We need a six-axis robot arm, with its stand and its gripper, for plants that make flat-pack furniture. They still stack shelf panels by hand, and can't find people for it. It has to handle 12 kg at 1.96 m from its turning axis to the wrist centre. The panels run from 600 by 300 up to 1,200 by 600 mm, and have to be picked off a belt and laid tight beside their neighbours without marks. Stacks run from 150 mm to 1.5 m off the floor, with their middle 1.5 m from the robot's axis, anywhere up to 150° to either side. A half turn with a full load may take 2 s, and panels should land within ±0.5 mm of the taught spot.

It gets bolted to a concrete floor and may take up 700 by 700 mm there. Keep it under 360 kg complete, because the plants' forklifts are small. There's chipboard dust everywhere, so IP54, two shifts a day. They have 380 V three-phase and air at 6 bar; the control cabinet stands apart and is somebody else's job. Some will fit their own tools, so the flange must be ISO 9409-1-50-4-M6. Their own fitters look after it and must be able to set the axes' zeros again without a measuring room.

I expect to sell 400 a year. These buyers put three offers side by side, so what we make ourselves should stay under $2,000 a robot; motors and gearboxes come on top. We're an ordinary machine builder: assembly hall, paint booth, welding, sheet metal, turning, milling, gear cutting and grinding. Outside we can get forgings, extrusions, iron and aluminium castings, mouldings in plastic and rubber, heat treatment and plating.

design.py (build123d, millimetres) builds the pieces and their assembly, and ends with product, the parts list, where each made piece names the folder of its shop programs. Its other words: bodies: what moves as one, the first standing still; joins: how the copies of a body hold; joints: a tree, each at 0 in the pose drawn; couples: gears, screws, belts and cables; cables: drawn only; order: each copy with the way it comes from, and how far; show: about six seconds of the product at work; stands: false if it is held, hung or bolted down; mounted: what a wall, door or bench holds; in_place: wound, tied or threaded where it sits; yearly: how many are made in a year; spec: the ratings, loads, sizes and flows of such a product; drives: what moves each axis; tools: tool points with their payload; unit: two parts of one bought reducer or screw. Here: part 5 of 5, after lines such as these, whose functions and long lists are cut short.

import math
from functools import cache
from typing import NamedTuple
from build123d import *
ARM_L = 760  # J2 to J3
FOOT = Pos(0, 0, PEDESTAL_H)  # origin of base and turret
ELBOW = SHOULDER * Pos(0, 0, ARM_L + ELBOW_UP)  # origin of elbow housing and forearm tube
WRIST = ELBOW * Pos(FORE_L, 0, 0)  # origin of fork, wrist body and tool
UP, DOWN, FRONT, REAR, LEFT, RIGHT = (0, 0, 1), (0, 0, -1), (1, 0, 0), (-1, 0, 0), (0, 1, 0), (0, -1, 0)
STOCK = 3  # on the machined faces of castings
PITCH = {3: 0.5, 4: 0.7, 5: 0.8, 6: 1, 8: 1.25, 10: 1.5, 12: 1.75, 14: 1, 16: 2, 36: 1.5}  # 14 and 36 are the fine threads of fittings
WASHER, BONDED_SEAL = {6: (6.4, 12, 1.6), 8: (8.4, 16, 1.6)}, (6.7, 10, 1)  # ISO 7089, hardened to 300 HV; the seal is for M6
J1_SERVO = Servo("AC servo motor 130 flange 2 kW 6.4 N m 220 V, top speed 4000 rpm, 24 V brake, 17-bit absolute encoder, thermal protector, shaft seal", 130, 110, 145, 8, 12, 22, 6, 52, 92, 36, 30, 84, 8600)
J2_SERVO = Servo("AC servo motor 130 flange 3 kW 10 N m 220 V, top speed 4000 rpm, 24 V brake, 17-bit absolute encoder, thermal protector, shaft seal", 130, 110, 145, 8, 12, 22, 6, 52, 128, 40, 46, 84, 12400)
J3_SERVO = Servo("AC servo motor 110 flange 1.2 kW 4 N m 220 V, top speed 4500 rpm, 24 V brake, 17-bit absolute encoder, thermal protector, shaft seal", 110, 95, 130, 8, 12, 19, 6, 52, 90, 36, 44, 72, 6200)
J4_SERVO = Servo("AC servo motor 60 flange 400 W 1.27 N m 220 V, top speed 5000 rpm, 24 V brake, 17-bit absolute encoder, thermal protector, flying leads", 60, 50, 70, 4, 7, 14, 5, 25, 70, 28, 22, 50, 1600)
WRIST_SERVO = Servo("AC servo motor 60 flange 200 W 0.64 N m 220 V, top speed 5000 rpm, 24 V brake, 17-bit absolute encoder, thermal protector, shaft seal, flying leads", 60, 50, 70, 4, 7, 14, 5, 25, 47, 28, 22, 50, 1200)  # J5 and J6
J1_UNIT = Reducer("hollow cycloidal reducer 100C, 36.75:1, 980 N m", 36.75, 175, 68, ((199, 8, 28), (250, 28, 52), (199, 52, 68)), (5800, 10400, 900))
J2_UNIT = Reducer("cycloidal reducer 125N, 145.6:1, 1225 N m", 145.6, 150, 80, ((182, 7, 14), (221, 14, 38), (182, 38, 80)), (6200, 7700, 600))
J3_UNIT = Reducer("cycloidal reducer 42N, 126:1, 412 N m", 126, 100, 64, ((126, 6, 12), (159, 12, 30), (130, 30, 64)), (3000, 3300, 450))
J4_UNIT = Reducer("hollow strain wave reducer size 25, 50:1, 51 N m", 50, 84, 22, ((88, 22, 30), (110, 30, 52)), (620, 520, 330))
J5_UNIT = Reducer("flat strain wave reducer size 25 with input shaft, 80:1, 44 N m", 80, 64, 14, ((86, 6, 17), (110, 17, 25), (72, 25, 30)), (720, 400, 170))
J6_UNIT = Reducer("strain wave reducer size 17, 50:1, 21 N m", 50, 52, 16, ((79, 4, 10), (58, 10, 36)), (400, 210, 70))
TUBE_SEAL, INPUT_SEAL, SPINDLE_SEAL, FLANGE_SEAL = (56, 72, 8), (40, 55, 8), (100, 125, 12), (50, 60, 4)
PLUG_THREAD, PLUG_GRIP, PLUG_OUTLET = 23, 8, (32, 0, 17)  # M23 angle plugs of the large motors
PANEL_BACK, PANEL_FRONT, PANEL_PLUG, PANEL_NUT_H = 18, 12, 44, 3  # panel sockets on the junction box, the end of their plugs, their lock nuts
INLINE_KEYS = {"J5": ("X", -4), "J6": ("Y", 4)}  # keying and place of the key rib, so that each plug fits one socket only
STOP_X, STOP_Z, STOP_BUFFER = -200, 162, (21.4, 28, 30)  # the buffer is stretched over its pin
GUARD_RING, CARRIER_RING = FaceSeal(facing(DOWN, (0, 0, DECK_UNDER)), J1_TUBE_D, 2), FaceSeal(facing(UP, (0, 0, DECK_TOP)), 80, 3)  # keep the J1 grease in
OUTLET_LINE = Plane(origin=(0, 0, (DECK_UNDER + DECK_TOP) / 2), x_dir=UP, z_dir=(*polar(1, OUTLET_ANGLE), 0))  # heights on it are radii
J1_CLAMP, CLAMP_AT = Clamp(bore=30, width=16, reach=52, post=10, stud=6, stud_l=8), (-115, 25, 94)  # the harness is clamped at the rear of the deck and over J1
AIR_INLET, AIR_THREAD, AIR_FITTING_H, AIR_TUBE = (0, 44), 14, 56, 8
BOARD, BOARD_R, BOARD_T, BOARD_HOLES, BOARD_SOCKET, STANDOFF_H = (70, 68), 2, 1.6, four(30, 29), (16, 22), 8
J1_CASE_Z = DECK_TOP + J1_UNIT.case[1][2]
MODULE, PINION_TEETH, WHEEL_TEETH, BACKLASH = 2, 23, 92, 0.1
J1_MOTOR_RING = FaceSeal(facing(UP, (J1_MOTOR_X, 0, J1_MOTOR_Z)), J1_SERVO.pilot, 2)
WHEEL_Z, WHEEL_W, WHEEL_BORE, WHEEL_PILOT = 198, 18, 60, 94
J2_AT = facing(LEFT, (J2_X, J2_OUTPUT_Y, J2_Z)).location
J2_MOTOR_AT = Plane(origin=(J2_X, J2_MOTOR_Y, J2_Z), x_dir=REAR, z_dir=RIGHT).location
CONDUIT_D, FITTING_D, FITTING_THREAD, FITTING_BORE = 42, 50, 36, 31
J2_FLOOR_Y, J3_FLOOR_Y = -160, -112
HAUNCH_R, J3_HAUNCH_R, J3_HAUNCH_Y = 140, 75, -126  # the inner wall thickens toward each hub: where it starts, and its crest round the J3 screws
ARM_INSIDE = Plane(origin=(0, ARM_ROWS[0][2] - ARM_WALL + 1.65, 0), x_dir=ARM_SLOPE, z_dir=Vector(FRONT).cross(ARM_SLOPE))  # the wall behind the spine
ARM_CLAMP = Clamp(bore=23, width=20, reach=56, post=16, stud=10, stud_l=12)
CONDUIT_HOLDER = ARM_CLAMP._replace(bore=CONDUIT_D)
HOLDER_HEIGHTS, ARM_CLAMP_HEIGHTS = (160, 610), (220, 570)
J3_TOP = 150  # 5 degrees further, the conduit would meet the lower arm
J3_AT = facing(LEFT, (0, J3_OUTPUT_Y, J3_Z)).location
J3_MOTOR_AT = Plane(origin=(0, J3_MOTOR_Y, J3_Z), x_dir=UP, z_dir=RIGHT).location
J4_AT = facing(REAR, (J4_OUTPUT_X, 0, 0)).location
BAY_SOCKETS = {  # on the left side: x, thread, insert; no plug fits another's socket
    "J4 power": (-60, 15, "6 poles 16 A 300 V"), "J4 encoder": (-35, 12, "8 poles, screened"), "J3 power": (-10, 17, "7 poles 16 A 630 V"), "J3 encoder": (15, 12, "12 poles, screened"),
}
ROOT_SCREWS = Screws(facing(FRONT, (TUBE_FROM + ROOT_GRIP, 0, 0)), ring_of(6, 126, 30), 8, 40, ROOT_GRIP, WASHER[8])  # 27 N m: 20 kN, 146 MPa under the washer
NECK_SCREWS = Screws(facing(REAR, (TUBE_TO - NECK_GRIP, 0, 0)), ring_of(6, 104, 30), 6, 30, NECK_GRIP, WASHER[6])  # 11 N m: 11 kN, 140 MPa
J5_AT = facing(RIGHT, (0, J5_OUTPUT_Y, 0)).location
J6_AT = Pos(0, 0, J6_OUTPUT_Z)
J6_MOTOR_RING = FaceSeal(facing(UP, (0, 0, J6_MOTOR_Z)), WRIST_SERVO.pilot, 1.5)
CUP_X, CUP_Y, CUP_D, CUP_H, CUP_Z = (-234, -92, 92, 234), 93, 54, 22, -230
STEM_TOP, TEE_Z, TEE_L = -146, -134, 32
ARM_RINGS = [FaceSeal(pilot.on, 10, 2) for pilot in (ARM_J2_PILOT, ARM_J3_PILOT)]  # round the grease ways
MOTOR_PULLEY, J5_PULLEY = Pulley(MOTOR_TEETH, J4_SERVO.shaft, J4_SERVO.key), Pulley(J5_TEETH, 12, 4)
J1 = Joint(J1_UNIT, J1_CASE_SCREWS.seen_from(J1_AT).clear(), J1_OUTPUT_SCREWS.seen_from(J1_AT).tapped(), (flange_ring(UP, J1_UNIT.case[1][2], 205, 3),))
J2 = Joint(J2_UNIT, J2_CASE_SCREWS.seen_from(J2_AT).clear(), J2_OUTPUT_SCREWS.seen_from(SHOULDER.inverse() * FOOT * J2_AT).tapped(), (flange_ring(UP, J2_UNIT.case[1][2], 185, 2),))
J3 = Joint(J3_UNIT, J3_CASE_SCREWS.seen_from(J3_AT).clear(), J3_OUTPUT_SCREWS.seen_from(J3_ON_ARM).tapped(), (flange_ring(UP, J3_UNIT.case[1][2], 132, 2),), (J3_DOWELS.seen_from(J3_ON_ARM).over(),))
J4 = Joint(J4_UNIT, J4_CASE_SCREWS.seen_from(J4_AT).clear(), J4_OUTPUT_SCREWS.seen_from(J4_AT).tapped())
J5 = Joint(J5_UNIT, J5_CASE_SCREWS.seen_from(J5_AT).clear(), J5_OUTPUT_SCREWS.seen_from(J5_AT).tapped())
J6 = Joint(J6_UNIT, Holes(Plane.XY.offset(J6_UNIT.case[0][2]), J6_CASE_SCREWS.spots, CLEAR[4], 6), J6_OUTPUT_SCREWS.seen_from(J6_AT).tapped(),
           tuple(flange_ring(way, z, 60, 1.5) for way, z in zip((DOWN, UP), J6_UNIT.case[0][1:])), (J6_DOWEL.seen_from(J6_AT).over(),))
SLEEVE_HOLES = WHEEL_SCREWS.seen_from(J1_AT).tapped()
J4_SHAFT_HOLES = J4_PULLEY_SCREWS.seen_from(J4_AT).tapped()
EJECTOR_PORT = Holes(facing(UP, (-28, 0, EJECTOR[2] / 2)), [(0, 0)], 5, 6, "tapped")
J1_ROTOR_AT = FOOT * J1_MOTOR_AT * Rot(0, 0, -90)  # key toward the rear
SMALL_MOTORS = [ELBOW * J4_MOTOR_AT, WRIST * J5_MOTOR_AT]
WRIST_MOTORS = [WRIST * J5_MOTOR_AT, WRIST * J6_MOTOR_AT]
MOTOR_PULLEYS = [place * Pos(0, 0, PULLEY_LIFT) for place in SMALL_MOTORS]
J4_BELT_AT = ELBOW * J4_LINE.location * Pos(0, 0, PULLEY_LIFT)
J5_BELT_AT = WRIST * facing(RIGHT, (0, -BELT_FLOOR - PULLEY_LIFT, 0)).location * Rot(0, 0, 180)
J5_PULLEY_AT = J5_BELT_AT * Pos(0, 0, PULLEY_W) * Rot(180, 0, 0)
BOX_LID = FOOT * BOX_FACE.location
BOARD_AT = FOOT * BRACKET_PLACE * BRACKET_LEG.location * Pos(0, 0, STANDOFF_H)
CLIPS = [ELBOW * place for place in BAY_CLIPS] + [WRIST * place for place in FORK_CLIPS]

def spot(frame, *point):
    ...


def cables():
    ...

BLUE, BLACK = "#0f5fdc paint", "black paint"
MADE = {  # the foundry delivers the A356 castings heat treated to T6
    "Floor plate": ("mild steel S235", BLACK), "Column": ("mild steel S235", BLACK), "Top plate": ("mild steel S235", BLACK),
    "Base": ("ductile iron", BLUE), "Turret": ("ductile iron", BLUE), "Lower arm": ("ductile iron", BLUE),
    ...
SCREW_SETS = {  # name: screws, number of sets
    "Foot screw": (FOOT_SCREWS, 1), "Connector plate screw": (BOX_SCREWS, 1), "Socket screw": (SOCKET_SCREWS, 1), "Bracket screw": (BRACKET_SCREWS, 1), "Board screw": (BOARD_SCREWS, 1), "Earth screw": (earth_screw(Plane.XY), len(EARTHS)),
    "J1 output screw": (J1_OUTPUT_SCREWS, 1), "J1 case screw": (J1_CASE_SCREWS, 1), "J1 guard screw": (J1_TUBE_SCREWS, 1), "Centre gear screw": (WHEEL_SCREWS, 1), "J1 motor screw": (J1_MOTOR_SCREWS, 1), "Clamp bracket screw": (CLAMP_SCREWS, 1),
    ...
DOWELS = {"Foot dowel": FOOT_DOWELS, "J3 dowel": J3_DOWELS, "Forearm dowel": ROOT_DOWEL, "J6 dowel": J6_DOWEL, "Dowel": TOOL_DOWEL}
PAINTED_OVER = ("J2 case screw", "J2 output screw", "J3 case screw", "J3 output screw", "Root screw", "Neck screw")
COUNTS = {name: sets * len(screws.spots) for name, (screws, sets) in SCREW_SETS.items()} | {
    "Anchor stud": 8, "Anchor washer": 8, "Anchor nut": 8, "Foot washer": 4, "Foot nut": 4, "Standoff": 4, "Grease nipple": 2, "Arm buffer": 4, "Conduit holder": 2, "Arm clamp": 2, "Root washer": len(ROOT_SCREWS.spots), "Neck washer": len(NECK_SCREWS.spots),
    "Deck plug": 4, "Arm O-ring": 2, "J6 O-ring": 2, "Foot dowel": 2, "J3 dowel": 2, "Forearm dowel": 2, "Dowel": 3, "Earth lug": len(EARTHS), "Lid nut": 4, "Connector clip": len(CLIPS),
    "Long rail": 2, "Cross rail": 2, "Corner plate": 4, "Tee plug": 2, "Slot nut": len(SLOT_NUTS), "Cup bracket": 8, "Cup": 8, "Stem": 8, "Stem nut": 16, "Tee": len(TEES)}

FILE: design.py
def each(*names):
    """All copies of the pieces named; a name with a number stands for itself."""
    return [copy for name in names for copy in ([name] if name.rpartition("-")[2].isdigit() else some(name, 1, COUNTS.get(name, 1)))]


def some(name, first, last):
    return [f"{name}-{k}" for k in range(first, last + 1)]


def thread(male, d, pitch, start, end):
    return [{"male": male, "d": d, "pitch": pitch, "from": [0, 0, start], "to": [0, 0, end]}]


def bought(name, material, finish, grams, threads=()):
    return {"bought": name, "material": material, "finish": finish, "grams": grams} | ({"threads": threads} if threads else {})


def servo_pieces(axis, servo):
    shares = {"stator": (0.56, "aluminium", BLACK), "rotor": (0.22, "steel", "steel"), "brake": (0.17, "steel", BLACK), "encoder": (0.05, "aluminium", BLACK)}
    threads = {"rotor": servo.draw_bolt.tapped().threads()}
    for part, (x, y, z) in (("stator", servo.socket(False)), ("encoder", servo.socket(True))) if servo.side > 100 else ():
        threads[part] = [{"male": True, "d": PLUG_THREAD, "pitch": 1, "from": [x, y, z], "to": [x, y - PLUG_GRIP - 2, z]}]
    return {f"{axis} {part}": bought(servo.name, material, finish, round(share * servo.grams), threads.get(part)) for part, (share, material, finish) in shares.items()}


def reducer_pieces(joint, names, finish="steel", input_threads=()):
    threads = ((), joint.output_holes.threads(), input_threads)
    return {name: bought(joint.unit.name, "steel", look, grams, taps) for name, look, grams, taps in zip(names, (finish, finish, "steel"), joint.unit.grams, threads)}


def seal_piece(size, grams, rubber="NBR"):
    return bought("radial shaft seal {} x {} x {} {}".format(*size, rubber), f"rubber {rubber}", "black rubber", grams)


def clamp_piece(kind, sizes, grams):
    stud = {"male": True, "d": sizes.stud, "pitch": PITCH[sizes.stud], "from": [sizes.reach, 0, 0], "to": [sizes.reach + sizes.stud_l, 0, 0]}
    return bought(f"rubber-lined {kind} clamp {sizes.bore} mm, hinged, with toggle latch and M{sizes.stud} stud", "steel", "zinc steel", grams, [stud])


def connector_pieces():
    pieces = {}
    for lead, (_, d, insert) in BAY_SOCKETS.items():
        pieces[f"{lead} bay socket"] = bought(f"panel socket M{d}, keyed, {insert}", "PA6", "black plastic", 12, thread(True, d, 1, PANEL_FRONT, 0))
        pieces[f"{lead} bay nut"] = bought(f"lock nut M{d} x 1", "brass", "chrome", 3, thread(False, d, 1, 0, PANEL_NUT_H))
        pieces[f"{lead} bay plug"] = bought(f"straight plug M{d}, keyed, {insert}", "PA6", "black plastic", 14, thread(False, d, 1, PANEL_FRONT, PANEL_FRONT - PLUG_GRIP))
    for axis, (key, _) in INLINE_KEYS.items():  # plug and socket are drawn as one solid
        pieces[f"{axis} power lead connector"] = bought(f"in-line power plug and socket, latched, keying {key}, 6 poles 9 A 300 V", "PA6", "white plastic", 7)
        pieces[f"{axis} encoder lead connector"] = bought(f"in-line signal plug and socket, latched, keying {key}, 8 poles 3 A", "PA6", "black plastic", 5)
    return pieces


def bay_parts(*parts):
    return [f"{lead} bay {part}" for part in parts for lead in BAY_SOCKETS]


def under_clip(k):
    """The two connectors that clip k holds."""
    place, axis = divmod(k - 1, len(INLINE_KEYS))
    return [f"{list(INLINE_KEYS)[axis]} {kind} lead connector-{place + 1}" for kind in ("power", "encoder")]


def motor(axis, number=1):
    return [f"{axis} {part}-{number}" for part in ("stator", "brake", "encoder", "rotor")]


def put(names, way, travel):
    return {"put": each(*names) if isinstance(names, list) else each(names) if names[0] != "@" else [names], "from": list(way), "travel": travel}


def with_washer(screw, washer, tip):
    """A washer is slipped on its screw from the tip, and goes in with it."""
    return group(f"{screw} with washer", first(screw), put(washer, tip, 45))


def from_scallops(end, screws, back):
    """Screws that are laid into their scallops sideways with their washers on, then driven."""
    steps = []
    for screw, washer, spot in zip(each(f"{end} screw"), each(f"{end} washer"), screws.spots):
        sideways = (screws.on.from_local_coords(spot) - screws.on.origin).normalized()
        steps += [with_washer(screw, washer, -screws.on.z_dir), {"put": [f"@{screw} with washer"], "path": [list(screws.on.z_dir * back), list(sideways * 60)]}]
    return steps


def first(*names):
    return {"put": each(*names)}


def group(name, *steps):
    return {"group": name, "steps": list(steps)}


def outward(place):
    return [round(v, 4) for v in place.z_axis.direction]


def hinge(name, on, moves, frame, axis, limits=None):
    return {"name": name, "type": "hinge", "on": on, "moves": moves, "at": list(frame.position), "axis": list(axis)} | ({"range": limits} if limits else {})


def small_drive(axis, index, parts):
    """A small motor with its plate and pulley, built aside."""
    shaft, screw = outward(SMALL_MOTORS[index]), MOTOR_PULLEYS[index] * MOTOR_PULLEY.holes.on.location
    return group(f"{axis} motor", first(*parts), put(f"Motor plate-{index + 1}", shaft, 40), put(some("Small motor screw", 4 * index + 1, 4 * index + 4), [-v for v in shaft], 130),
                 put(f"Motor pulley-{index + 1}", shaft, 30), put(f"Pulley set screw-{index + 1}", outward(screw), 25))


def geared_motor(axis, parts, gear, bolt, shaft):
    """A motor with its reducer's input bolted on, built aside."""
    return group(f"{axis} motor", first(*parts), put(gear, shaft, 60), put(bolt, shaft, 80))


def through_mouths(name, heights):
    """Two clamps go in by the lower and the upper mouth of the arm, and are screwed into its spine."""
    out, mouths = ARM_INSIDE.z_dir * (ARM_CLAMP.stud_l + 2), (Vector(0, J2_FLOOR_Y - STOCK, 86), Vector(0, J3_HAUNCH_Y - 2, ARM_L - J3_HAUNCH_R))
    return [{"put": [copy], "path": [list(out), list(mouth - ARM_INSIDE.from_local_coords((z, 0, 2))), [0, -120, 120 * way]]} for copy, z, mouth, way in zip(each(name), heights, mouths, (-1, 1))]


def clipped(k, path):
    """A pair of connectors is mated in the open, laid in along path, and held by its clip."""
    copies = (*under_clip(k), f"Connector clip-{k}")
    return [*({"put": [copy], "path": path} for copy in copies), put(f"Clip screw-{k}", outward(CLIPS[k - 1]), 70)]


BOX_OUT, INTO_BAY = outward(BOX_LID), [[0, 0, 14], [20, 0, 0], [0, 0, 60]]
J1_PARTS, J2_PARTS, J3_PARTS = ["J1 reducer case", "J1 reducer carrier", "J1 reducer sun"], ["J2 reducer case", "J2 reducer carrier", "J2 input gear"], ["J3 reducer case", "J3 reducer carrier", "J3 input gear"]
J4_PARTS, J5_PARTS, J6_PARTS = ([f"{axis} reducer case", f"{axis} reducer output", f"{axis} wave generator"] for axis in ("J4", "J5", "J6"))
O_RINGS = {"J1": J1.o_rings[0], "J2": J2.o_rings[0], "J3": J3.o_rings[0], "J6": J6.o_rings[0], "Carrier": CARRIER_RING, "Guard": GUARD_RING, "Motor": J1_MOTOR_RING, "J6 motor": J6_MOTOR_RING, "Arm": ARM_RINGS[0]}
CUP_UNIT = "suction cup 54 mm, non-marking rubber, with M10 stem and a built-in valve that shuts when the cup tears"
POWER_CONNECTOR = "heavy-duty connector 16B, keyed, with locking levers, 400 V; its frame of four slots holds two modules of 3 poles 40 A + 4 poles 10 A and a double module of 20 poles 16 A"
SIGNAL_CONNECTOR = "heavy-duty connector 16B, keyed, with locking levers, screened, with an insert of 40 poles 10 A"
GLAND_FITTING = "straight fitting for 42 mm corrugated conduit, M36 x 1.5, with strain relief: its cap nut squeezes a slit rubber insert onto the leads"

product = {
    "name": "Six-axis handling robot",
    "yearly": 400,
    "pieces": {name: {"folder": name.lower().replace(" ", "_"), "material": material, "finish": finish} for name, (material, finish) in MADE.items()}
    | {name: {"bought": screws.name, "finish": BLUE if name in PAINTED_OVER else "steel" if name == "Side cover screw" else "blackened steel"} for name, (screws, _) in SCREW_SETS.items()}
    | servo_pieces("J1", J1_SERVO) | servo_pieces("J2", J2_SERVO) | servo_pieces("J3", J3_SERVO) | servo_pieces("J4", J4_SERVO) | servo_pieces("Wrist", WRIST_SERVO)
    | reducer_pieces(J1, J1_PARTS, input_threads=SLEEVE_HOLES.threads()) | reducer_pieces(J2, J2_PARTS, BLUE) | reducer_pieces(J3, J3_PARTS, BLUE) | reducer_pieces(J4, J4_PARTS, input_threads=J4_SHAFT_HOLES.threads()) | reducer_pieces(J5, J5_PARTS) | reducer_pieces(J6, J6_PARTS)
    | {f"{name} O-ring": {"bought": f"ORING {ring.bore}x{ring.cord}"} for name, ring in O_RINGS.items()}
    | {name: {"bought": dowels.name} for name, dowels in DOWELS.items()}
    | connector_pieces()
    | {f"Thin bearing {ring}": bought("ball bearing 6814-2RS 70 x 90 x 10", "steel", "steel", 67) for ring in ("inner", "outer")}
    | {f"Spindle bearing {ring}": bought("ball bearing 6820 100 x 125 x 13", "steel", "steel", 155) for ring in ("inner", "outer")}
    | {
        "J1 seal": seal_piece(TUBE_SEAL, 24), "Spindle seal": seal_piece(SPINDLE_SEAL, 80), "Flange seal": seal_piece(FLANGE_SEAL, 6),
        "Input seal": seal_piece(INPUT_SEAL, 20, "FKM"),  # its lip runs at up to 8.8 m/s
        "Draw bolt seal": bought("bonded seal washer {} x {} x {}, steel with an FKM lip".format(*BONDED_SEAL), "steel", "zinc steel", 0.3),
        "Anchor stud": {"bought": "ROD M16x55"},  # resin anchors that go 125 further into the floor
        "Anchor washer": {"bought": "ISO7089 M16"}, "Anchor nut": {"bought": "ISO4032 M16"}, "Foot washer": {"bought": "ISO7089 M16"}, "Foot nut": {"bought": "ISO4032 M16"},
        "Root washer": {"bought": "ISO7089 M8", "finish": BLUE}, "Neck washer": {"bought": "ISO7089 M6", "finish": BLUE},
        "Deck plug": {"bought": "ISO4026 M10x10"}, "Clamp nut": {"bought": "ISO4035 M6"}, "Stem nut": {"bought": "ISO4035 M10"}, "Standoff": {"bought": f"STANDOFF M3x{STANDOFF_H}"}, "Earth nut": {"bought": "ISO4032 M6"}, "Lid nut": {"bought": "CLINCH M4"},
        "Pinion set screw": {"bought": "ISO4026 M5x8"}, "Pulley set screw": {"bought": "ISO4026 M3x8"}, "Drain plug": {"bought": "ISO4026 M16x16", "finish": BLUE}, "Grease plug": {"bought": "ISO4026 M10x10", "finish": BLUE},
        "Eye plug": {"bought": "ISO4026 M10x10", "finish": BLUE},
        "Grease nipple": bought("grease nipple DIN 71412 A M6", "brass", "brass", 4, thread(True, 6, 1, 0, -6)),
        "J1 buffer": bought("polyurethane tube {} x {}, {} long".format(*STOP_BUFFER), "TPU", "black rubber", 8),
        "Earth lug": bought("crimp ring terminal M6 for 4 mm2", "copper", "zinc steel", 2),
        "Arm buffer": bought("rubber buffer 18 x 8 with M5 stud", "rubber NBR", "black rubber", 6, thread(True, 5, 0.8, 0, -6)),
        "J4 belt": bought("toothed belt HTD 370-5M-9", "rubber CR", "black rubber", 14), "J5 belt": bought("toothed belt HTD 450-5M-9", "rubber CR", "black rubber", 17),
        "Socket": bought(POWER_CONNECTOR, "aluminium", "#a4a6a8 paint", 290), "Plug": bought(POWER_CONNECTOR, "aluminium", "#b4b6b8 paint", 340),  # sold as a pair; the plug is on the floor cable, and its levers hold it
        "Signal socket": bought(SIGNAL_CONNECTOR, "aluminium", "#a4a6a8 paint", 290), "Signal plug": bought(SIGNAL_CONNECTOR, "aluminium", "#b4b6b8 paint", 340),
        "Air fitting": bought("push-in bulkhead fitting for 8 mm tube, M14 x 1", "brass", "black plastic", 28, thread(True, AIR_THREAD, 1, 0, -11)),
        "Air fitting nut": bought("lock nut M14 x 1", "brass", "chrome", 4, thread(False, AIR_THREAD, 1, 0, 4)),
        "Lower conduit fitting": bought("conduit elbow for 42 mm corrugated conduit, M36 x 1.5", "PA6", "black plastic", 65, thread(True, FITTING_THREAD, 1.5, 0, -11)),
        "Upper conduit fitting": bought(GLAND_FITTING, "PA6", "black plastic", 60, thread(True, FITTING_THREAD, 1.5, 0, -11)),
        "Gland insert": bought(GLAND_FITTING, "rubber NBR", "black rubber", 8),  # keeps all pull off the contacts in the junction box; sealing putty fills the gaps between the leads
        "Fitting nut": bought("lock nut M36 x 1.5", "PA6", "black plastic", 4, thread(False, FITTING_THREAD, 1.5, 0, 6)),
        "Power plug": bought("angle plug M23 for servo motors, keyed, 4 poles 40 A and 2 for the brake", "zinc", "black plastic", 110, thread(False, PLUG_THREAD, 1, 0, -PLUG_GRIP)),
        "Encoder plug": bought("angle plug M23 for encoders, keyed, 9 poles, screened", "zinc", "black plastic", 100, thread(False, PLUG_THREAD, 1, 0, -PLUG_GRIP)),
        "Connector clip": bought("flat cable clip 28 x 10, for an M4 screw", "PA6", "black plastic", 2),
        "Slot nut": bought("slot nut M6 for slot 8", "steel", "zinc steel", 7, thread(False, 6, 1, 1.2, -4.8)),
        "Cup": bought(CUP_UNIT, "rubber", "#8e3324 rubber", 14),
        "Stem": bought(CUP_UNIT, "brass", "chrome", 40, thread(True, 10, 1.5, STEM_TOP - CUP_Z, 38) + thread(False, 5, 0.8, STEM_TOP - CUP_Z, STEM_TOP - CUP_Z - 8)),
        "Tee": bought("push-in branch tee for 6 mm tube, M5", "PA6", "#20222c plastic", 9, thread(True, 5, 0.8, 0, -5)),
        "Tee plug": bought("blanking plug for 6 mm push-in fitting", "PA6", "#20222c plastic", 1),
        "Cable clamp": clamp_piece("cable", J1_CLAMP, 60), "Arm clamp": clamp_piece("cable", ARM_CLAMP, 110), "Conduit holder": clamp_piece("conduit", CONDUIT_HOLDER, 120),
        "Ejector": bought("vacuum ejector 2 mm nozzle, 5 bar, with silencer", "aluminium", "aluminium", 330, EJECTOR_PORT.threads()),
    },
    "bodies": {
        "base": each("Floor plate", "Base", "J1 reducer carrier"),
        "turret": each("Turret", "J1 reducer case", "J1 O-ring", "J1 case screw", "Thin bearing outer-1", "J1 seal", *motor("J1")[:3], "J1 motor screw", "Clamp bracket", "Clamp bracket screw", "Cable clamp-2", "Clamp nut", "Harness bush", "Motor O-ring", "Eye plug", *some("Grease plug", 1, 3), "Lower conduit fitting",
                       "J2 reducer case", "J2 O-ring", "Input seal-1", "J2 case screw", *motor("J2")[:3], "J2 motor screw", *some("Power plug", 1, 2), *some("Encoder plug", 1, 2)),
        "J1 centre gear": each("Centre gear", "J1 reducer sun", "Centre gear screw", "Thin bearing inner-1"),
        "J1 rotor": each("J1 rotor", "Pinion", "Pinion set screw"),
        "lower arm": each("Lower arm", "J2 reducer carrier", "J2 output screw", "J3 reducer carrier", "J3 output screw", "Grease nipple", "Arm buffer", "Arm O-ring", "J3 dowel", "Earth lug-2", "Earth screw-2", "Arm clamp", "Conduit holder"),
        "J2 rotor": each("J2 rotor", "J2 input gear", "Draw bolt-1", "Draw bolt seal-1"),
        "elbow": each("Elbow housing", "J3 reducer case", "J3 O-ring", "Input seal-2", "J3 case screw", *motor("J3")[:3], "J3 motor screw", "Grease plug-4", "J4 reducer case", "J4 case screw", "Spindle bearing outer", "Spindle seal",
                      *motor("J4")[:3], "Motor plate-1", *some("Small motor screw", 1, 4), *some("Motor plate screw", 1, 4), "J4 belt", "Rear cover", "Rear cover screw", "Junction box", "Junction box screw",
                      "Upper conduit fitting", "Gland insert", "Fitting nut", *bay_parts("socket", "nut", "plug"), "Lid nut", "Lid gasket", "Junction lid", "Lid screw", "Power plug-3", "Encoder plug-3",
                      *some("Earth lug", 3, 5), *some("Earth screw", 3, 5), "Earth nut", *under_clip(1), *under_clip(2), *some("Connector clip", 1, 2), *some("Clip screw", 1, 2)),
        "J3 rotor": each("J3 rotor", "J3 input gear", "Draw bolt-2", "Draw bolt seal-2"),
        "J4 input": each("J4 wave generator", "J4 pulley", "J4 pulley screw"),
        "J4 rotor": each("J4 rotor", "Motor pulley-1", "Pulley set screw-1"),
        "forearm": each("Spindle", "Spindle bearing inner", "J4 reducer output", "J4 output screw", "J4 guard tube", "J4 guard screw", "Forearm tube", "Root screw", "Root washer", "Neck screw", "Neck washer", "Fork", "Lead bush", "Air fitting-2", *motor("Wrist")[:3], "Motor plate-2",
                        *some("Small motor screw", 5, 8), *some("Motor plate screw", 5, 8), "J5 belt", "J5 reducer case", "J5 case screw", "Thin bearing outer-2", "Bearing retainer", "Retainer screw", "Right cover", "Left cover", "Side cover screw",
                        "Forearm dowel", *under_clip(3), *under_clip(4), *some("Connector clip", 3, 4), *some("Clip screw", 3, 4)),
        "J5 input": each("J5 wave generator", "J5 pulley", "Pulley set screw-3"),
        "J5 rotor": each("Wrist rotor-1", "Motor pulley-2", "Pulley set screw-2"),
        "wrist": each("Wrist body", "J5 reducer output", "J5 output screw", "Trunnion", "Trunnion screw", "Thin bearing inner-2", "J6 mount", "Mount screw", *motor("Wrist", 2)[:3], "J6 motor screw", "J6 reducer case", "Seal cap", "Flange seal", "J6 case screw",
                      "Trunnion bush", "J6 O-ring", "J6 motor O-ring"),
        "J6 rotor": each("Wrist rotor-2", "J6 wave generator", "J6 draw bolt"),
        "flange": each("Tool flange", "J6 reducer output", "J6 output screw", "J6 dowel", "Dowel", "Adapter", "Tool plate", "Tool screw", "Long rail", "Cross rail", "Corner plate", "Corner screw", "Slot nut", "Rail screw", "Cup bracket", "Cup bracket screw",
                       "Cup", "Stem", "Stem nut", "Tee", "Tee plug", "Ejector", "Ejector screw"),
    },
    "joins": [["Column-1", "Floor plate-1", "weld"], ["Column-1", "Top plate-1", "weld"]]  # MAG fillet welds all round
    + [["Harness bush-1", "Turret-1", "glue"]]  # bedded in sealant
    + [[clinched, sheet, "press"] for name, sheet in (("Standoff", "Battery bracket-1"), ("Lid nut", "Junction box-1")) for clinched in each(name)]  # self-clinching: their serrated heads are left out
    + [["Stop pin-1", "Base-1", "press"], ["J1 buffer-1", "Stop pin-1", "press"]]
    + [[connector, f"Connector clip-{k + 1}", "clamp"] for k in range(len(CLIPS)) for connector in under_clip(k + 1)]
    + [[*each(ring, seat), "press"] for ring, seat in (("Thin bearing inner-1", "Centre gear"), ("Thin bearing inner-2", "Trunnion"), ("Spindle bearing outer", "Elbow housing"))]
    # rubber rims are 0.2 to 0.4 larger than their bores, and are drawn as they sit
    + [[*each(seal, bore), "press"] for seal, bore in (("J1 seal", "Turret"), ("Input seal-1", "Turret"), ("Input seal-2", "Elbow housing"), ("Spindle seal", "Elbow housing"), ("Flange seal", "Seal cap"))]
    + [["Lead bush-1", "Fork-1", "press"], ["Trunnion bush-1", "Trunnion-1", "press"]]  # their bores close their slits
    # dowels are m6 in reamed H7 holes, and are drawn at their nominal size
    + [[dowel, seat, "press"] for name, seat in (("Foot dowel", "Top plate-1"), ("J3 dowel", "J3 reducer carrier-1"), ("Forearm dowel", "Forearm tube-1"), ("J6 dowel", "J6 reducer output-1"), ("Dowel-1", "Tool flange-1"), ("Dowel-2", "Adapter-1"), ("Dowel-3", "Adapter-1"))
       for dowel in each(name)]
    + [["Tee plug-1", "Tee-4", "press"], ["Tee plug-2", "Tee-5", "press"]],  # the tees' collets grip them
    "joints": [  # the arm's own ranges; with the suction frame on, its programs keep J5 between -12 and 180, clear of the forearm, and J3 above -70, clear of the turret
        hinge("J1", "base", "turret", FOOT * Pos(0, 0, J1_CASE_Z), UP, [-170, 170]),
        hinge("J2", "turret", "lower arm", FOOT * J2_AT, LEFT, [-85, 150]),
        hinge("J3", "lower arm", "elbow", ELBOW * J3_AT, RIGHT, [-85, J3_TOP]),
        hinge("J4", "elbow", "forearm", ELBOW * J4_AT, FRONT, [-190, 190]),
        hinge("J5", "forearm", "wrist", WRIST * J5_AT, RIGHT, [-35, 215]),  # 125 degrees to each side of straight
        hinge("J6", "wrist", "flange", WRIST * J6_AT, UP, [-220, 220]),
        hinge("J1 centre gear", "turret", "J1 centre gear", FOOT * Pos(0, 0, WHEEL_Z), UP),
        hinge("J1 rotor", "turret", "J1 rotor", J1_ROTOR_AT, UP),
        hinge("J2 rotor", "turret", "J2 rotor", FOOT * J2_MOTOR_AT, LEFT),
        hinge("J3 rotor", "elbow", "J3 rotor", ELBOW * J3_MOTOR_AT, RIGHT),
        hinge("J4 input", "elbow", "J4 input", J4_BELT_AT, FRONT),
        hinge("J4 rotor", "elbow", "J4 rotor", SMALL_MOTORS[0], FRONT),
        hinge("J5 input", "forearm", "J5 input", J5_BELT_AT, RIGHT),
        hinge("J5 rotor", "forearm", "J5 rotor", SMALL_MOTORS[1], RIGHT),
        hinge("J6 rotor", "wrist", "J6 rotor", WRIST_MOTORS[1], UP),
    ],

    "couples": [
        {"follows": "J1 centre gear", "drive": "J1", "ratio": -J1_UNIT.ratio, "between": each("J1 reducer sun", "J1 reducer carrier"), "unit": True},
        {"follows": "J1 rotor", "drive": "J1 centre gear", "ratio": -WHEEL_TEETH / PINION_TEETH, "between": each("Pinion", "Centre gear")},
        {"follows": "J2 rotor", "drive": "J2", "ratio": J2_UNIT.ratio, "between": each("J2 input gear", "J2 reducer carrier"), "unit": True},
        {"follows": "J3 rotor", "drive": "J3", "ratio": -J3_UNIT.ratio, "between": each("J3 input gear", "J3 reducer carrier"), "unit": True},
        {"follows": "J4 input", "drive": "J4", "ratio": -J4_UNIT.ratio, "between": each("J4 wave generator", "J4 reducer output"), "unit": True},
        {"follows": "J4 rotor", "drive": "J4 input", "between": each("Motor pulley-1", "J4 pulley"), "belt": "J4 belt-1"},
        {"follows": "J5 input", "drive": "J5", "ratio": -J5_UNIT.ratio, "between": each("J5 wave generator", "J5 reducer output"), "unit": True},
        {"follows": "J5 rotor", "drive": "J5 input", "between": each("Motor pulley-2", "J5 pulley"), "belt": "J5 belt-1"},
        {"follows": "J6 rotor", "drive": "J6", "ratio": -J6_UNIT.ratio, "between": each("J6 wave generator", "J6 reducer output"), "unit": True},
    ],
    "drives": [  # motor torque x ratio x efficiency, held to the reducer's ratings
        {"joint": "J1", "by": each("J1 stator", "J1 rotor"), "rated": 730, "peak": 2000, "speed": 150, "brake": True},
        {"joint": "J2", "by": each("J2 stator", "J2 rotor"), "rated": 1160, "peak": 2900, "speed": 140, "brake": True},
        {"joint": "J3", "by": each("J3 stator", "J3 rotor"), "rated": 400, "peak": 1020, "speed": 200, "brake": True},
        {"joint": "J4", "by": each("J4 stator", "J4 rotor"), "rated": 51, "peak": 127, "speed": 340, "brake": True},
        {"joint": "J5", "by": each("Wrist stator-1", "Wrist rotor-1"), "rated": 40, "peak": 96, "speed": 300, "brake": True},
        {"joint": "J6", "by": each("Wrist stator-2", "Wrist rotor-2"), "rated": 21, "peak": 44, "speed": 430, "brake": True},
    ],
    "tools": [{"on": "Tool flange-1", "at": list(spot(WRIST, 0, 0, CUP_Z)), "payload_kg": 12}],
    # Supply, by the two floor cables from the cabinet (which takes 3 x 380 V, 4.5 kVA, and whose two-channel stop circuit drops the contactors and brakes):
    #   power socket: six servo drives, 220 V three-phase, and six brakes: 36 cores on 34 poles and the frame's earth contacts.
    #     Slots 1 and 2, each 3 x 40 A + 4 x 10 A: U, V, W of J1 (10 A, 30 peak; an 11 mm lead of 4 x 2.5 mm2) and of J2 (13 A, 39 peak; a 12 mm lead of 4 x 4 mm2), and the brakes of J1 to J4.
    #     Slots 3 and 4, 20 x 16 A: U, V, W and earth of J3 (5 A, 15 peak; a 7 mm lead of 4 x 0.75 mm2), J4 (2.8 A, 8.4 peak), J5 and J6 (1.6 A, 4.8 peak; 6 mm leads of 4 x 0.5 mm2), and the brakes of J5 and J6.
    #     The frame's two earth contacts: the earth cores of J1 and J2, and the earth lead of the base.
    #     Each lead has a pair from its brake relay, 24 V, 0.3 to 0.9 A, and an earth core, which earths the motor and, through its bare seat, the link that carries it;
    #     base, lower arm and junction box have earth leads of 4 mm2. Each drive is fused in the cabinet. All leads are robot cable for 360 degrees of twist a metre.
    #   signal socket, 36 of its 40 poles: 5 V, 0.15 A and an RS-485 pair to each encoder by a screened 6 mm lead; 3.3 V, 0.6 mA from the battery board keeps their counts.
    #   air: 5 bar from the cabinet's valve to the inlet on the connector plate, by 8 mm tube to the fork and the ejector.
    "cables": cables(),
    "order": [
        first("Anchor stud"), group("pedestal", first("Floor plate"), put("Column", UP, 70), put("Top plate", UP, 40), put("Foot dowel", UP, 30)), put("@pedestal", UP, 70), put("Anchor washer", UP, 50), put("Anchor nut", UP, 50),
        group("J1 drive", first(*J1_PARTS), put("J1 O-ring", UP, 50), put("Centre gear", UP, 20), put("Centre gear screw", UP, 40), put(["Thin bearing inner-1", "Thin bearing outer-1"], UP, 20)),
        group("turret", first("Turret"), put("@J1 drive", DOWN, 90), put("J1 case screw", DOWN, 70), put("J1 seal", UP, 320), put("Grease plug-2", UP, 330)),
        group("base", first("Base"), put("Stop pin", UP, 60), put("J1 buffer", UP, 40), put("Deck plug", UP, 100), put("Drain plug", outward(OUTLET_LINE.location), 30), put("Carrier O-ring", UP, 90), put("@turret", UP, 90), put("J1 output screw", DOWN, 130),
              put("Guard O-ring", DOWN, 110), put("J1 guard tube", DOWN, 270), put("J1 guard screw", DOWN, 110), put("Earth lug-1", DOWN, 110), put("Earth screw-1", DOWN, 120), put("Cable clamp-1", DOWN, 110)),
        group("cable clamp", first("Clamp bracket"), put("Cable clamp-2", LEFT, 20), put("Clamp nut", RIGHT, 40)),
        put("@base", UP, 30), put("Foot washer", UP, 40), put("Foot screw", UP, 80), put("Foot nut", DOWN, 40),
        group("J1 motor", first(*motor("J1")), put("Pinion", DOWN, 50), put("Pinion set screw", FRONT, 25)),
        put("Harness bush", UP, 330), put("@cable clamp", UP, 330), put("Clamp bracket screw", UP, 330), put("Motor O-ring", UP, 330), put("@J1 motor", UP, 380),
        put("J1 motor screw", UP, 320), put("Eye plug", UP, 30), put("Grease plug-1", RIGHT, 30), put("Grease plug-3", REAR, 400), put("Lower conduit fitting", RIGHT, 30),
        *({"put": [plug], "path": [[10, 0, 0], [0, 0, 260]]} for plug in ("Power plug-1", "Encoder plug-1")), put("Input seal-1", RIGHT, 120),
        group("J2 drive", first(*J2_PARTS[:2]), put("J2 O-ring", LEFT, 90)), with_washer("Draw bolt-1", "Draw bolt seal-1", LEFT), geared_motor("J2", motor("J2"), J2_PARTS[2], "@Draw bolt-1 with washer", RIGHT),
        put("@J2 drive", RIGHT, 120), put("J2 case screw", RIGHT, 70), put("@J2 motor", LEFT, 210), put("J2 motor screw", LEFT, 240), put(["Power plug-2", "Encoder plug-2"], DOWN, 20),
        group("lower arm", first("Lower arm"), put("Arm O-ring", LEFT, 20), put("Earth lug-2", RIGHT, 120), put("Earth screw-2", RIGHT, 130), *through_mouths("Arm clamp", ARM_CLAMP_HEIGHTS), *through_mouths("Conduit holder", HOLDER_HEIGHTS)),
        put("@lower arm", RIGHT, 70), put("J2 output screw", RIGHT, 160), put("Grease nipple-1", RIGHT, 130), put(["Arm buffer-1", "Arm buffer-3"], FRONT, 20), put(["Arm buffer-2", "Arm buffer-4"], REAR, 20),
        group("J3 drive", first(*J3_PARTS[:2]), put("J3 dowel", RIGHT, 30), put("J3 O-ring", LEFT, 110)), with_washer("Draw bolt-2", "Draw bolt seal-2", LEFT), geared_motor("J3", motor("J3"), J3_PARTS[2], "@Draw bolt-2 with washer", RIGHT),
        small_drive("J4", 0, motor("J4")),
        group("elbow", first("Elbow housing"), put("Input seal-2", RIGHT, 120), put("@J3 drive", RIGHT, 140), put("J3 case screw", RIGHT, 60), put("@J3 motor", LEFT, 130), put("J3 motor screw", LEFT, 190), put("Grease plug-4", DOWN, 30),
              put(["Power plug-3", "Encoder plug-3"], REAR, 30), put(some("Earth lug", 3, 4), UP, 70), put(some("Earth screw", 3, 4), UP, 80),
              put(J4_PARTS, REAR, 90), put("J4 case screw", REAR, 80), put(["Spindle bearing inner", "Spindle bearing outer"], FRONT, 50), put("Spindle seal", FRONT, 40), put("Spindle", FRONT, 180), put("J4 output screw", FRONT, 190),
              put("J4 guard tube", FRONT, 290), put("J4 guard screw", FRONT, 180), put("J4 pulley", REAR, 40), put("J4 pulley screw", REAR, 30),
              put("@J4 motor", REAR, 140), put(some("Motor plate screw", 1, 4), REAR, 50), {"put": ["J4 belt-1"], "in_place": "wound"}),  # the endless belt is slipped on with the motor slid in
        put("@elbow", LEFT, 30), put("J3 output screw", RIGHT, 170), put("Grease nipple-2", RIGHT, 140),
        group("forearm tube", first("Forearm tube"), put("Forearm dowel-1", REAR, 20), put("Forearm dowel-2", FRONT, 20)), put("@forearm tube", FRONT, 20), *from_scallops("Root", ROOT_SCREWS, 45),
        group("seal cap", first("Seal cap"), put("Flange seal", DOWN, 15)),
        group("J6 reducer", first(*J6_PARTS[:2]), put("J6 dowel", DOWN, 15), put("J6 O-ring-1", DOWN, 15), put("J6 O-ring-2", UP, 35)), geared_motor("J6", motor("Wrist", 2), J6_PARTS[2], "J6 draw bolt", DOWN),
        group("J6 drive", first("J6 mount"), put("@J6 reducer", DOWN, 50), put("@seal cap", DOWN, 20), put("J6 case screw", DOWN, 40), put("J6 motor O-ring", UP, 15), put("@J6 motor", UP, 50), put("J6 motor screw", UP, 120),
              put("Tool flange", DOWN, 25), put("J6 output screw", DOWN, 45)),
        small_drive("J5", 1, motor("Wrist")),
        group("J5 drive", first(*J5_PARTS), put("J5 pulley", RIGHT, 30), put("Pulley set screw-3", outward(J5_PULLEY_AT * J5_PULLEY.holes.on.location), 30)),
        group("trunnion", first("Trunnion"), put(["Thin bearing inner-2", "Thin bearing outer-2"], RIGHT, 30)),
        group("wrist", first("Fork"), put("Wrist body", FRONT, 130), put("@J5 drive", RIGHT, 45), put("J5 case screw", RIGHT, 45), put("J5 output screw", LEFT, 140),
              put("@trunnion", LEFT, 45), put("Trunnion screw", LEFT, 45), put("Bearing retainer", LEFT, 20), put("Retainer screw", LEFT, 25), put("@J6 drive", DOWN, 140), put("Mount screw", DOWN, 70), put("Trunnion bush", LEFT, 35),
              put("@J5 motor", RIGHT, 125), put(some("Motor plate screw", 5, 8), RIGHT, 45), put("Air fitting-2", UP, 30), put("Lead bush", REAR, 20), {"put": ["J5 belt-1"], "in_place": "wound"}),  # slipped on as at J4
        put("@wrist", FRONT, 20), *from_scallops("Neck", NECK_SCREWS, 35),
        group("battery board", first("Battery bracket"), put("Standoff", [-v for v in outward(BOARD_AT)], 15)),
        group("connector plate", first("Connector plate"), put("@battery board", [-v for v in BOX_OUT], 20), put("Bracket screw", [-v for v in BOX_OUT], 100), put("Battery board", outward(BOARD_AT), 20), put("Board screw", outward(BOARD_AT), 20),
              put(["Socket", "Plug", "Signal socket", "Signal plug"], BOX_OUT, 25), put("Socket screw", BOX_OUT, 120), put("Air fitting-1", BOX_OUT, 25), put("Air fitting nut", [-v for v in BOX_OUT], 20)),
        put("@connector plate", BOX_OUT, 110), put("Connector plate screw", BOX_OUT, 30),
        group("junction box", first("Junction box"), put("Lid nut", DOWN, 15), put("Earth lug-5", RIGHT, 15), put("Earth screw-5", RIGHT, 25), put("Earth nut", LEFT, 15),
              put(bay_parts("socket"), RIGHT, 25), put(bay_parts("nut"), LEFT, 20), put(["Upper conduit fitting", "Gland insert"], RIGHT, 20), put("Fitting nut", LEFT, 20)),
        put("@junction box", UP, 90), put(some("Junction box screw", 1, 4), RIGHT, 25), put(some("Junction box screw", 5, 8), LEFT, 25), put(bay_parts("plug"), LEFT, 20),
        *clipped(1, INTO_BAY), *clipped(2, INTO_BAY), *clipped(3, [[0, 30, 0]]), *clipped(4, [[0, 30, 0]]),
        put("Lid gasket", UP, 15), put("Junction lid", UP, 15), put("Lid screw", UP, 20), put("Rear cover", REAR, 50), put("Rear cover screw", REAR, 110),
        put("Right cover", RIGHT, 30), put(some("Side cover screw", 1, 8), RIGHT, 40), put("Left cover", LEFT, 30), put(some("Side cover screw", 9, 16), LEFT, 40),
        group("frame", first("Cross rail"), put(some("Slot nut", 19, 22), LEFT, 240), put("Long rail", UP, 40), put(some("Slot nut", 1, 18), FRONT, 580), put("Corner plate", DOWN, 20), put("Corner screw", DOWN, 25), put("Tool plate", UP, 20), put("Rail screw", UP, 30),
              put("Cup bracket", DOWN, 20), put("Cup bracket screw", DOWN, 25), put("Ejector", RIGHT, 20), put("Ejector screw", RIGHT, 50)),
        group("adapter", first("Adapter"), put(some("Dowel", 2, 3), DOWN, 20)),
        put("Dowel-1", DOWN, 20), put("@adapter", DOWN, 20), put("@frame", DOWN, 30), put("Tool screw", DOWN, 60),
        *(step for k in range(1, 9) for step in (group(f"cup {k}", first(f"Cup-{k}", f"Stem-{k}"), put(f"Stem nut-{k}", UP, 60)), put(f"@cup {k}", DOWN, 60))),
        put(some("Stem nut", 9, 16), UP, 45), put("Tee", UP, 20), put("Tee plug", FRONT, 20),
    ],
    "show": [
        {"move": {"J2": 55, "J3": 15, "J5": 40}, "seconds": 1.2},
        {"move": {"J2": 10, "J3": 20, "J5": -10}, "seconds": 0.9},
        {"move": {"J1": 110, "J2": -10, "J3": 30, "J4": 70, "J5": 45, "J6": -110}, "seconds": 1.4},
        {"move": {"J1": 170, "J2": 30, "J3": -30, "J4": 0, "J5": 60, "J6": -220}, "seconds": 1.4},
        {"move": {"J1": 0, "J2": 0, "J3": 0, "J5": 0, "J6": 0}, "seconds": 1.7},
    ],
    "stands": False,
    "mounted": each("Floor plate", "Anchor stud"),
    "spec": {"grams": 316000, "ip": 54, "mates": [["Tool flange-1", "PCD 50"]]},
}
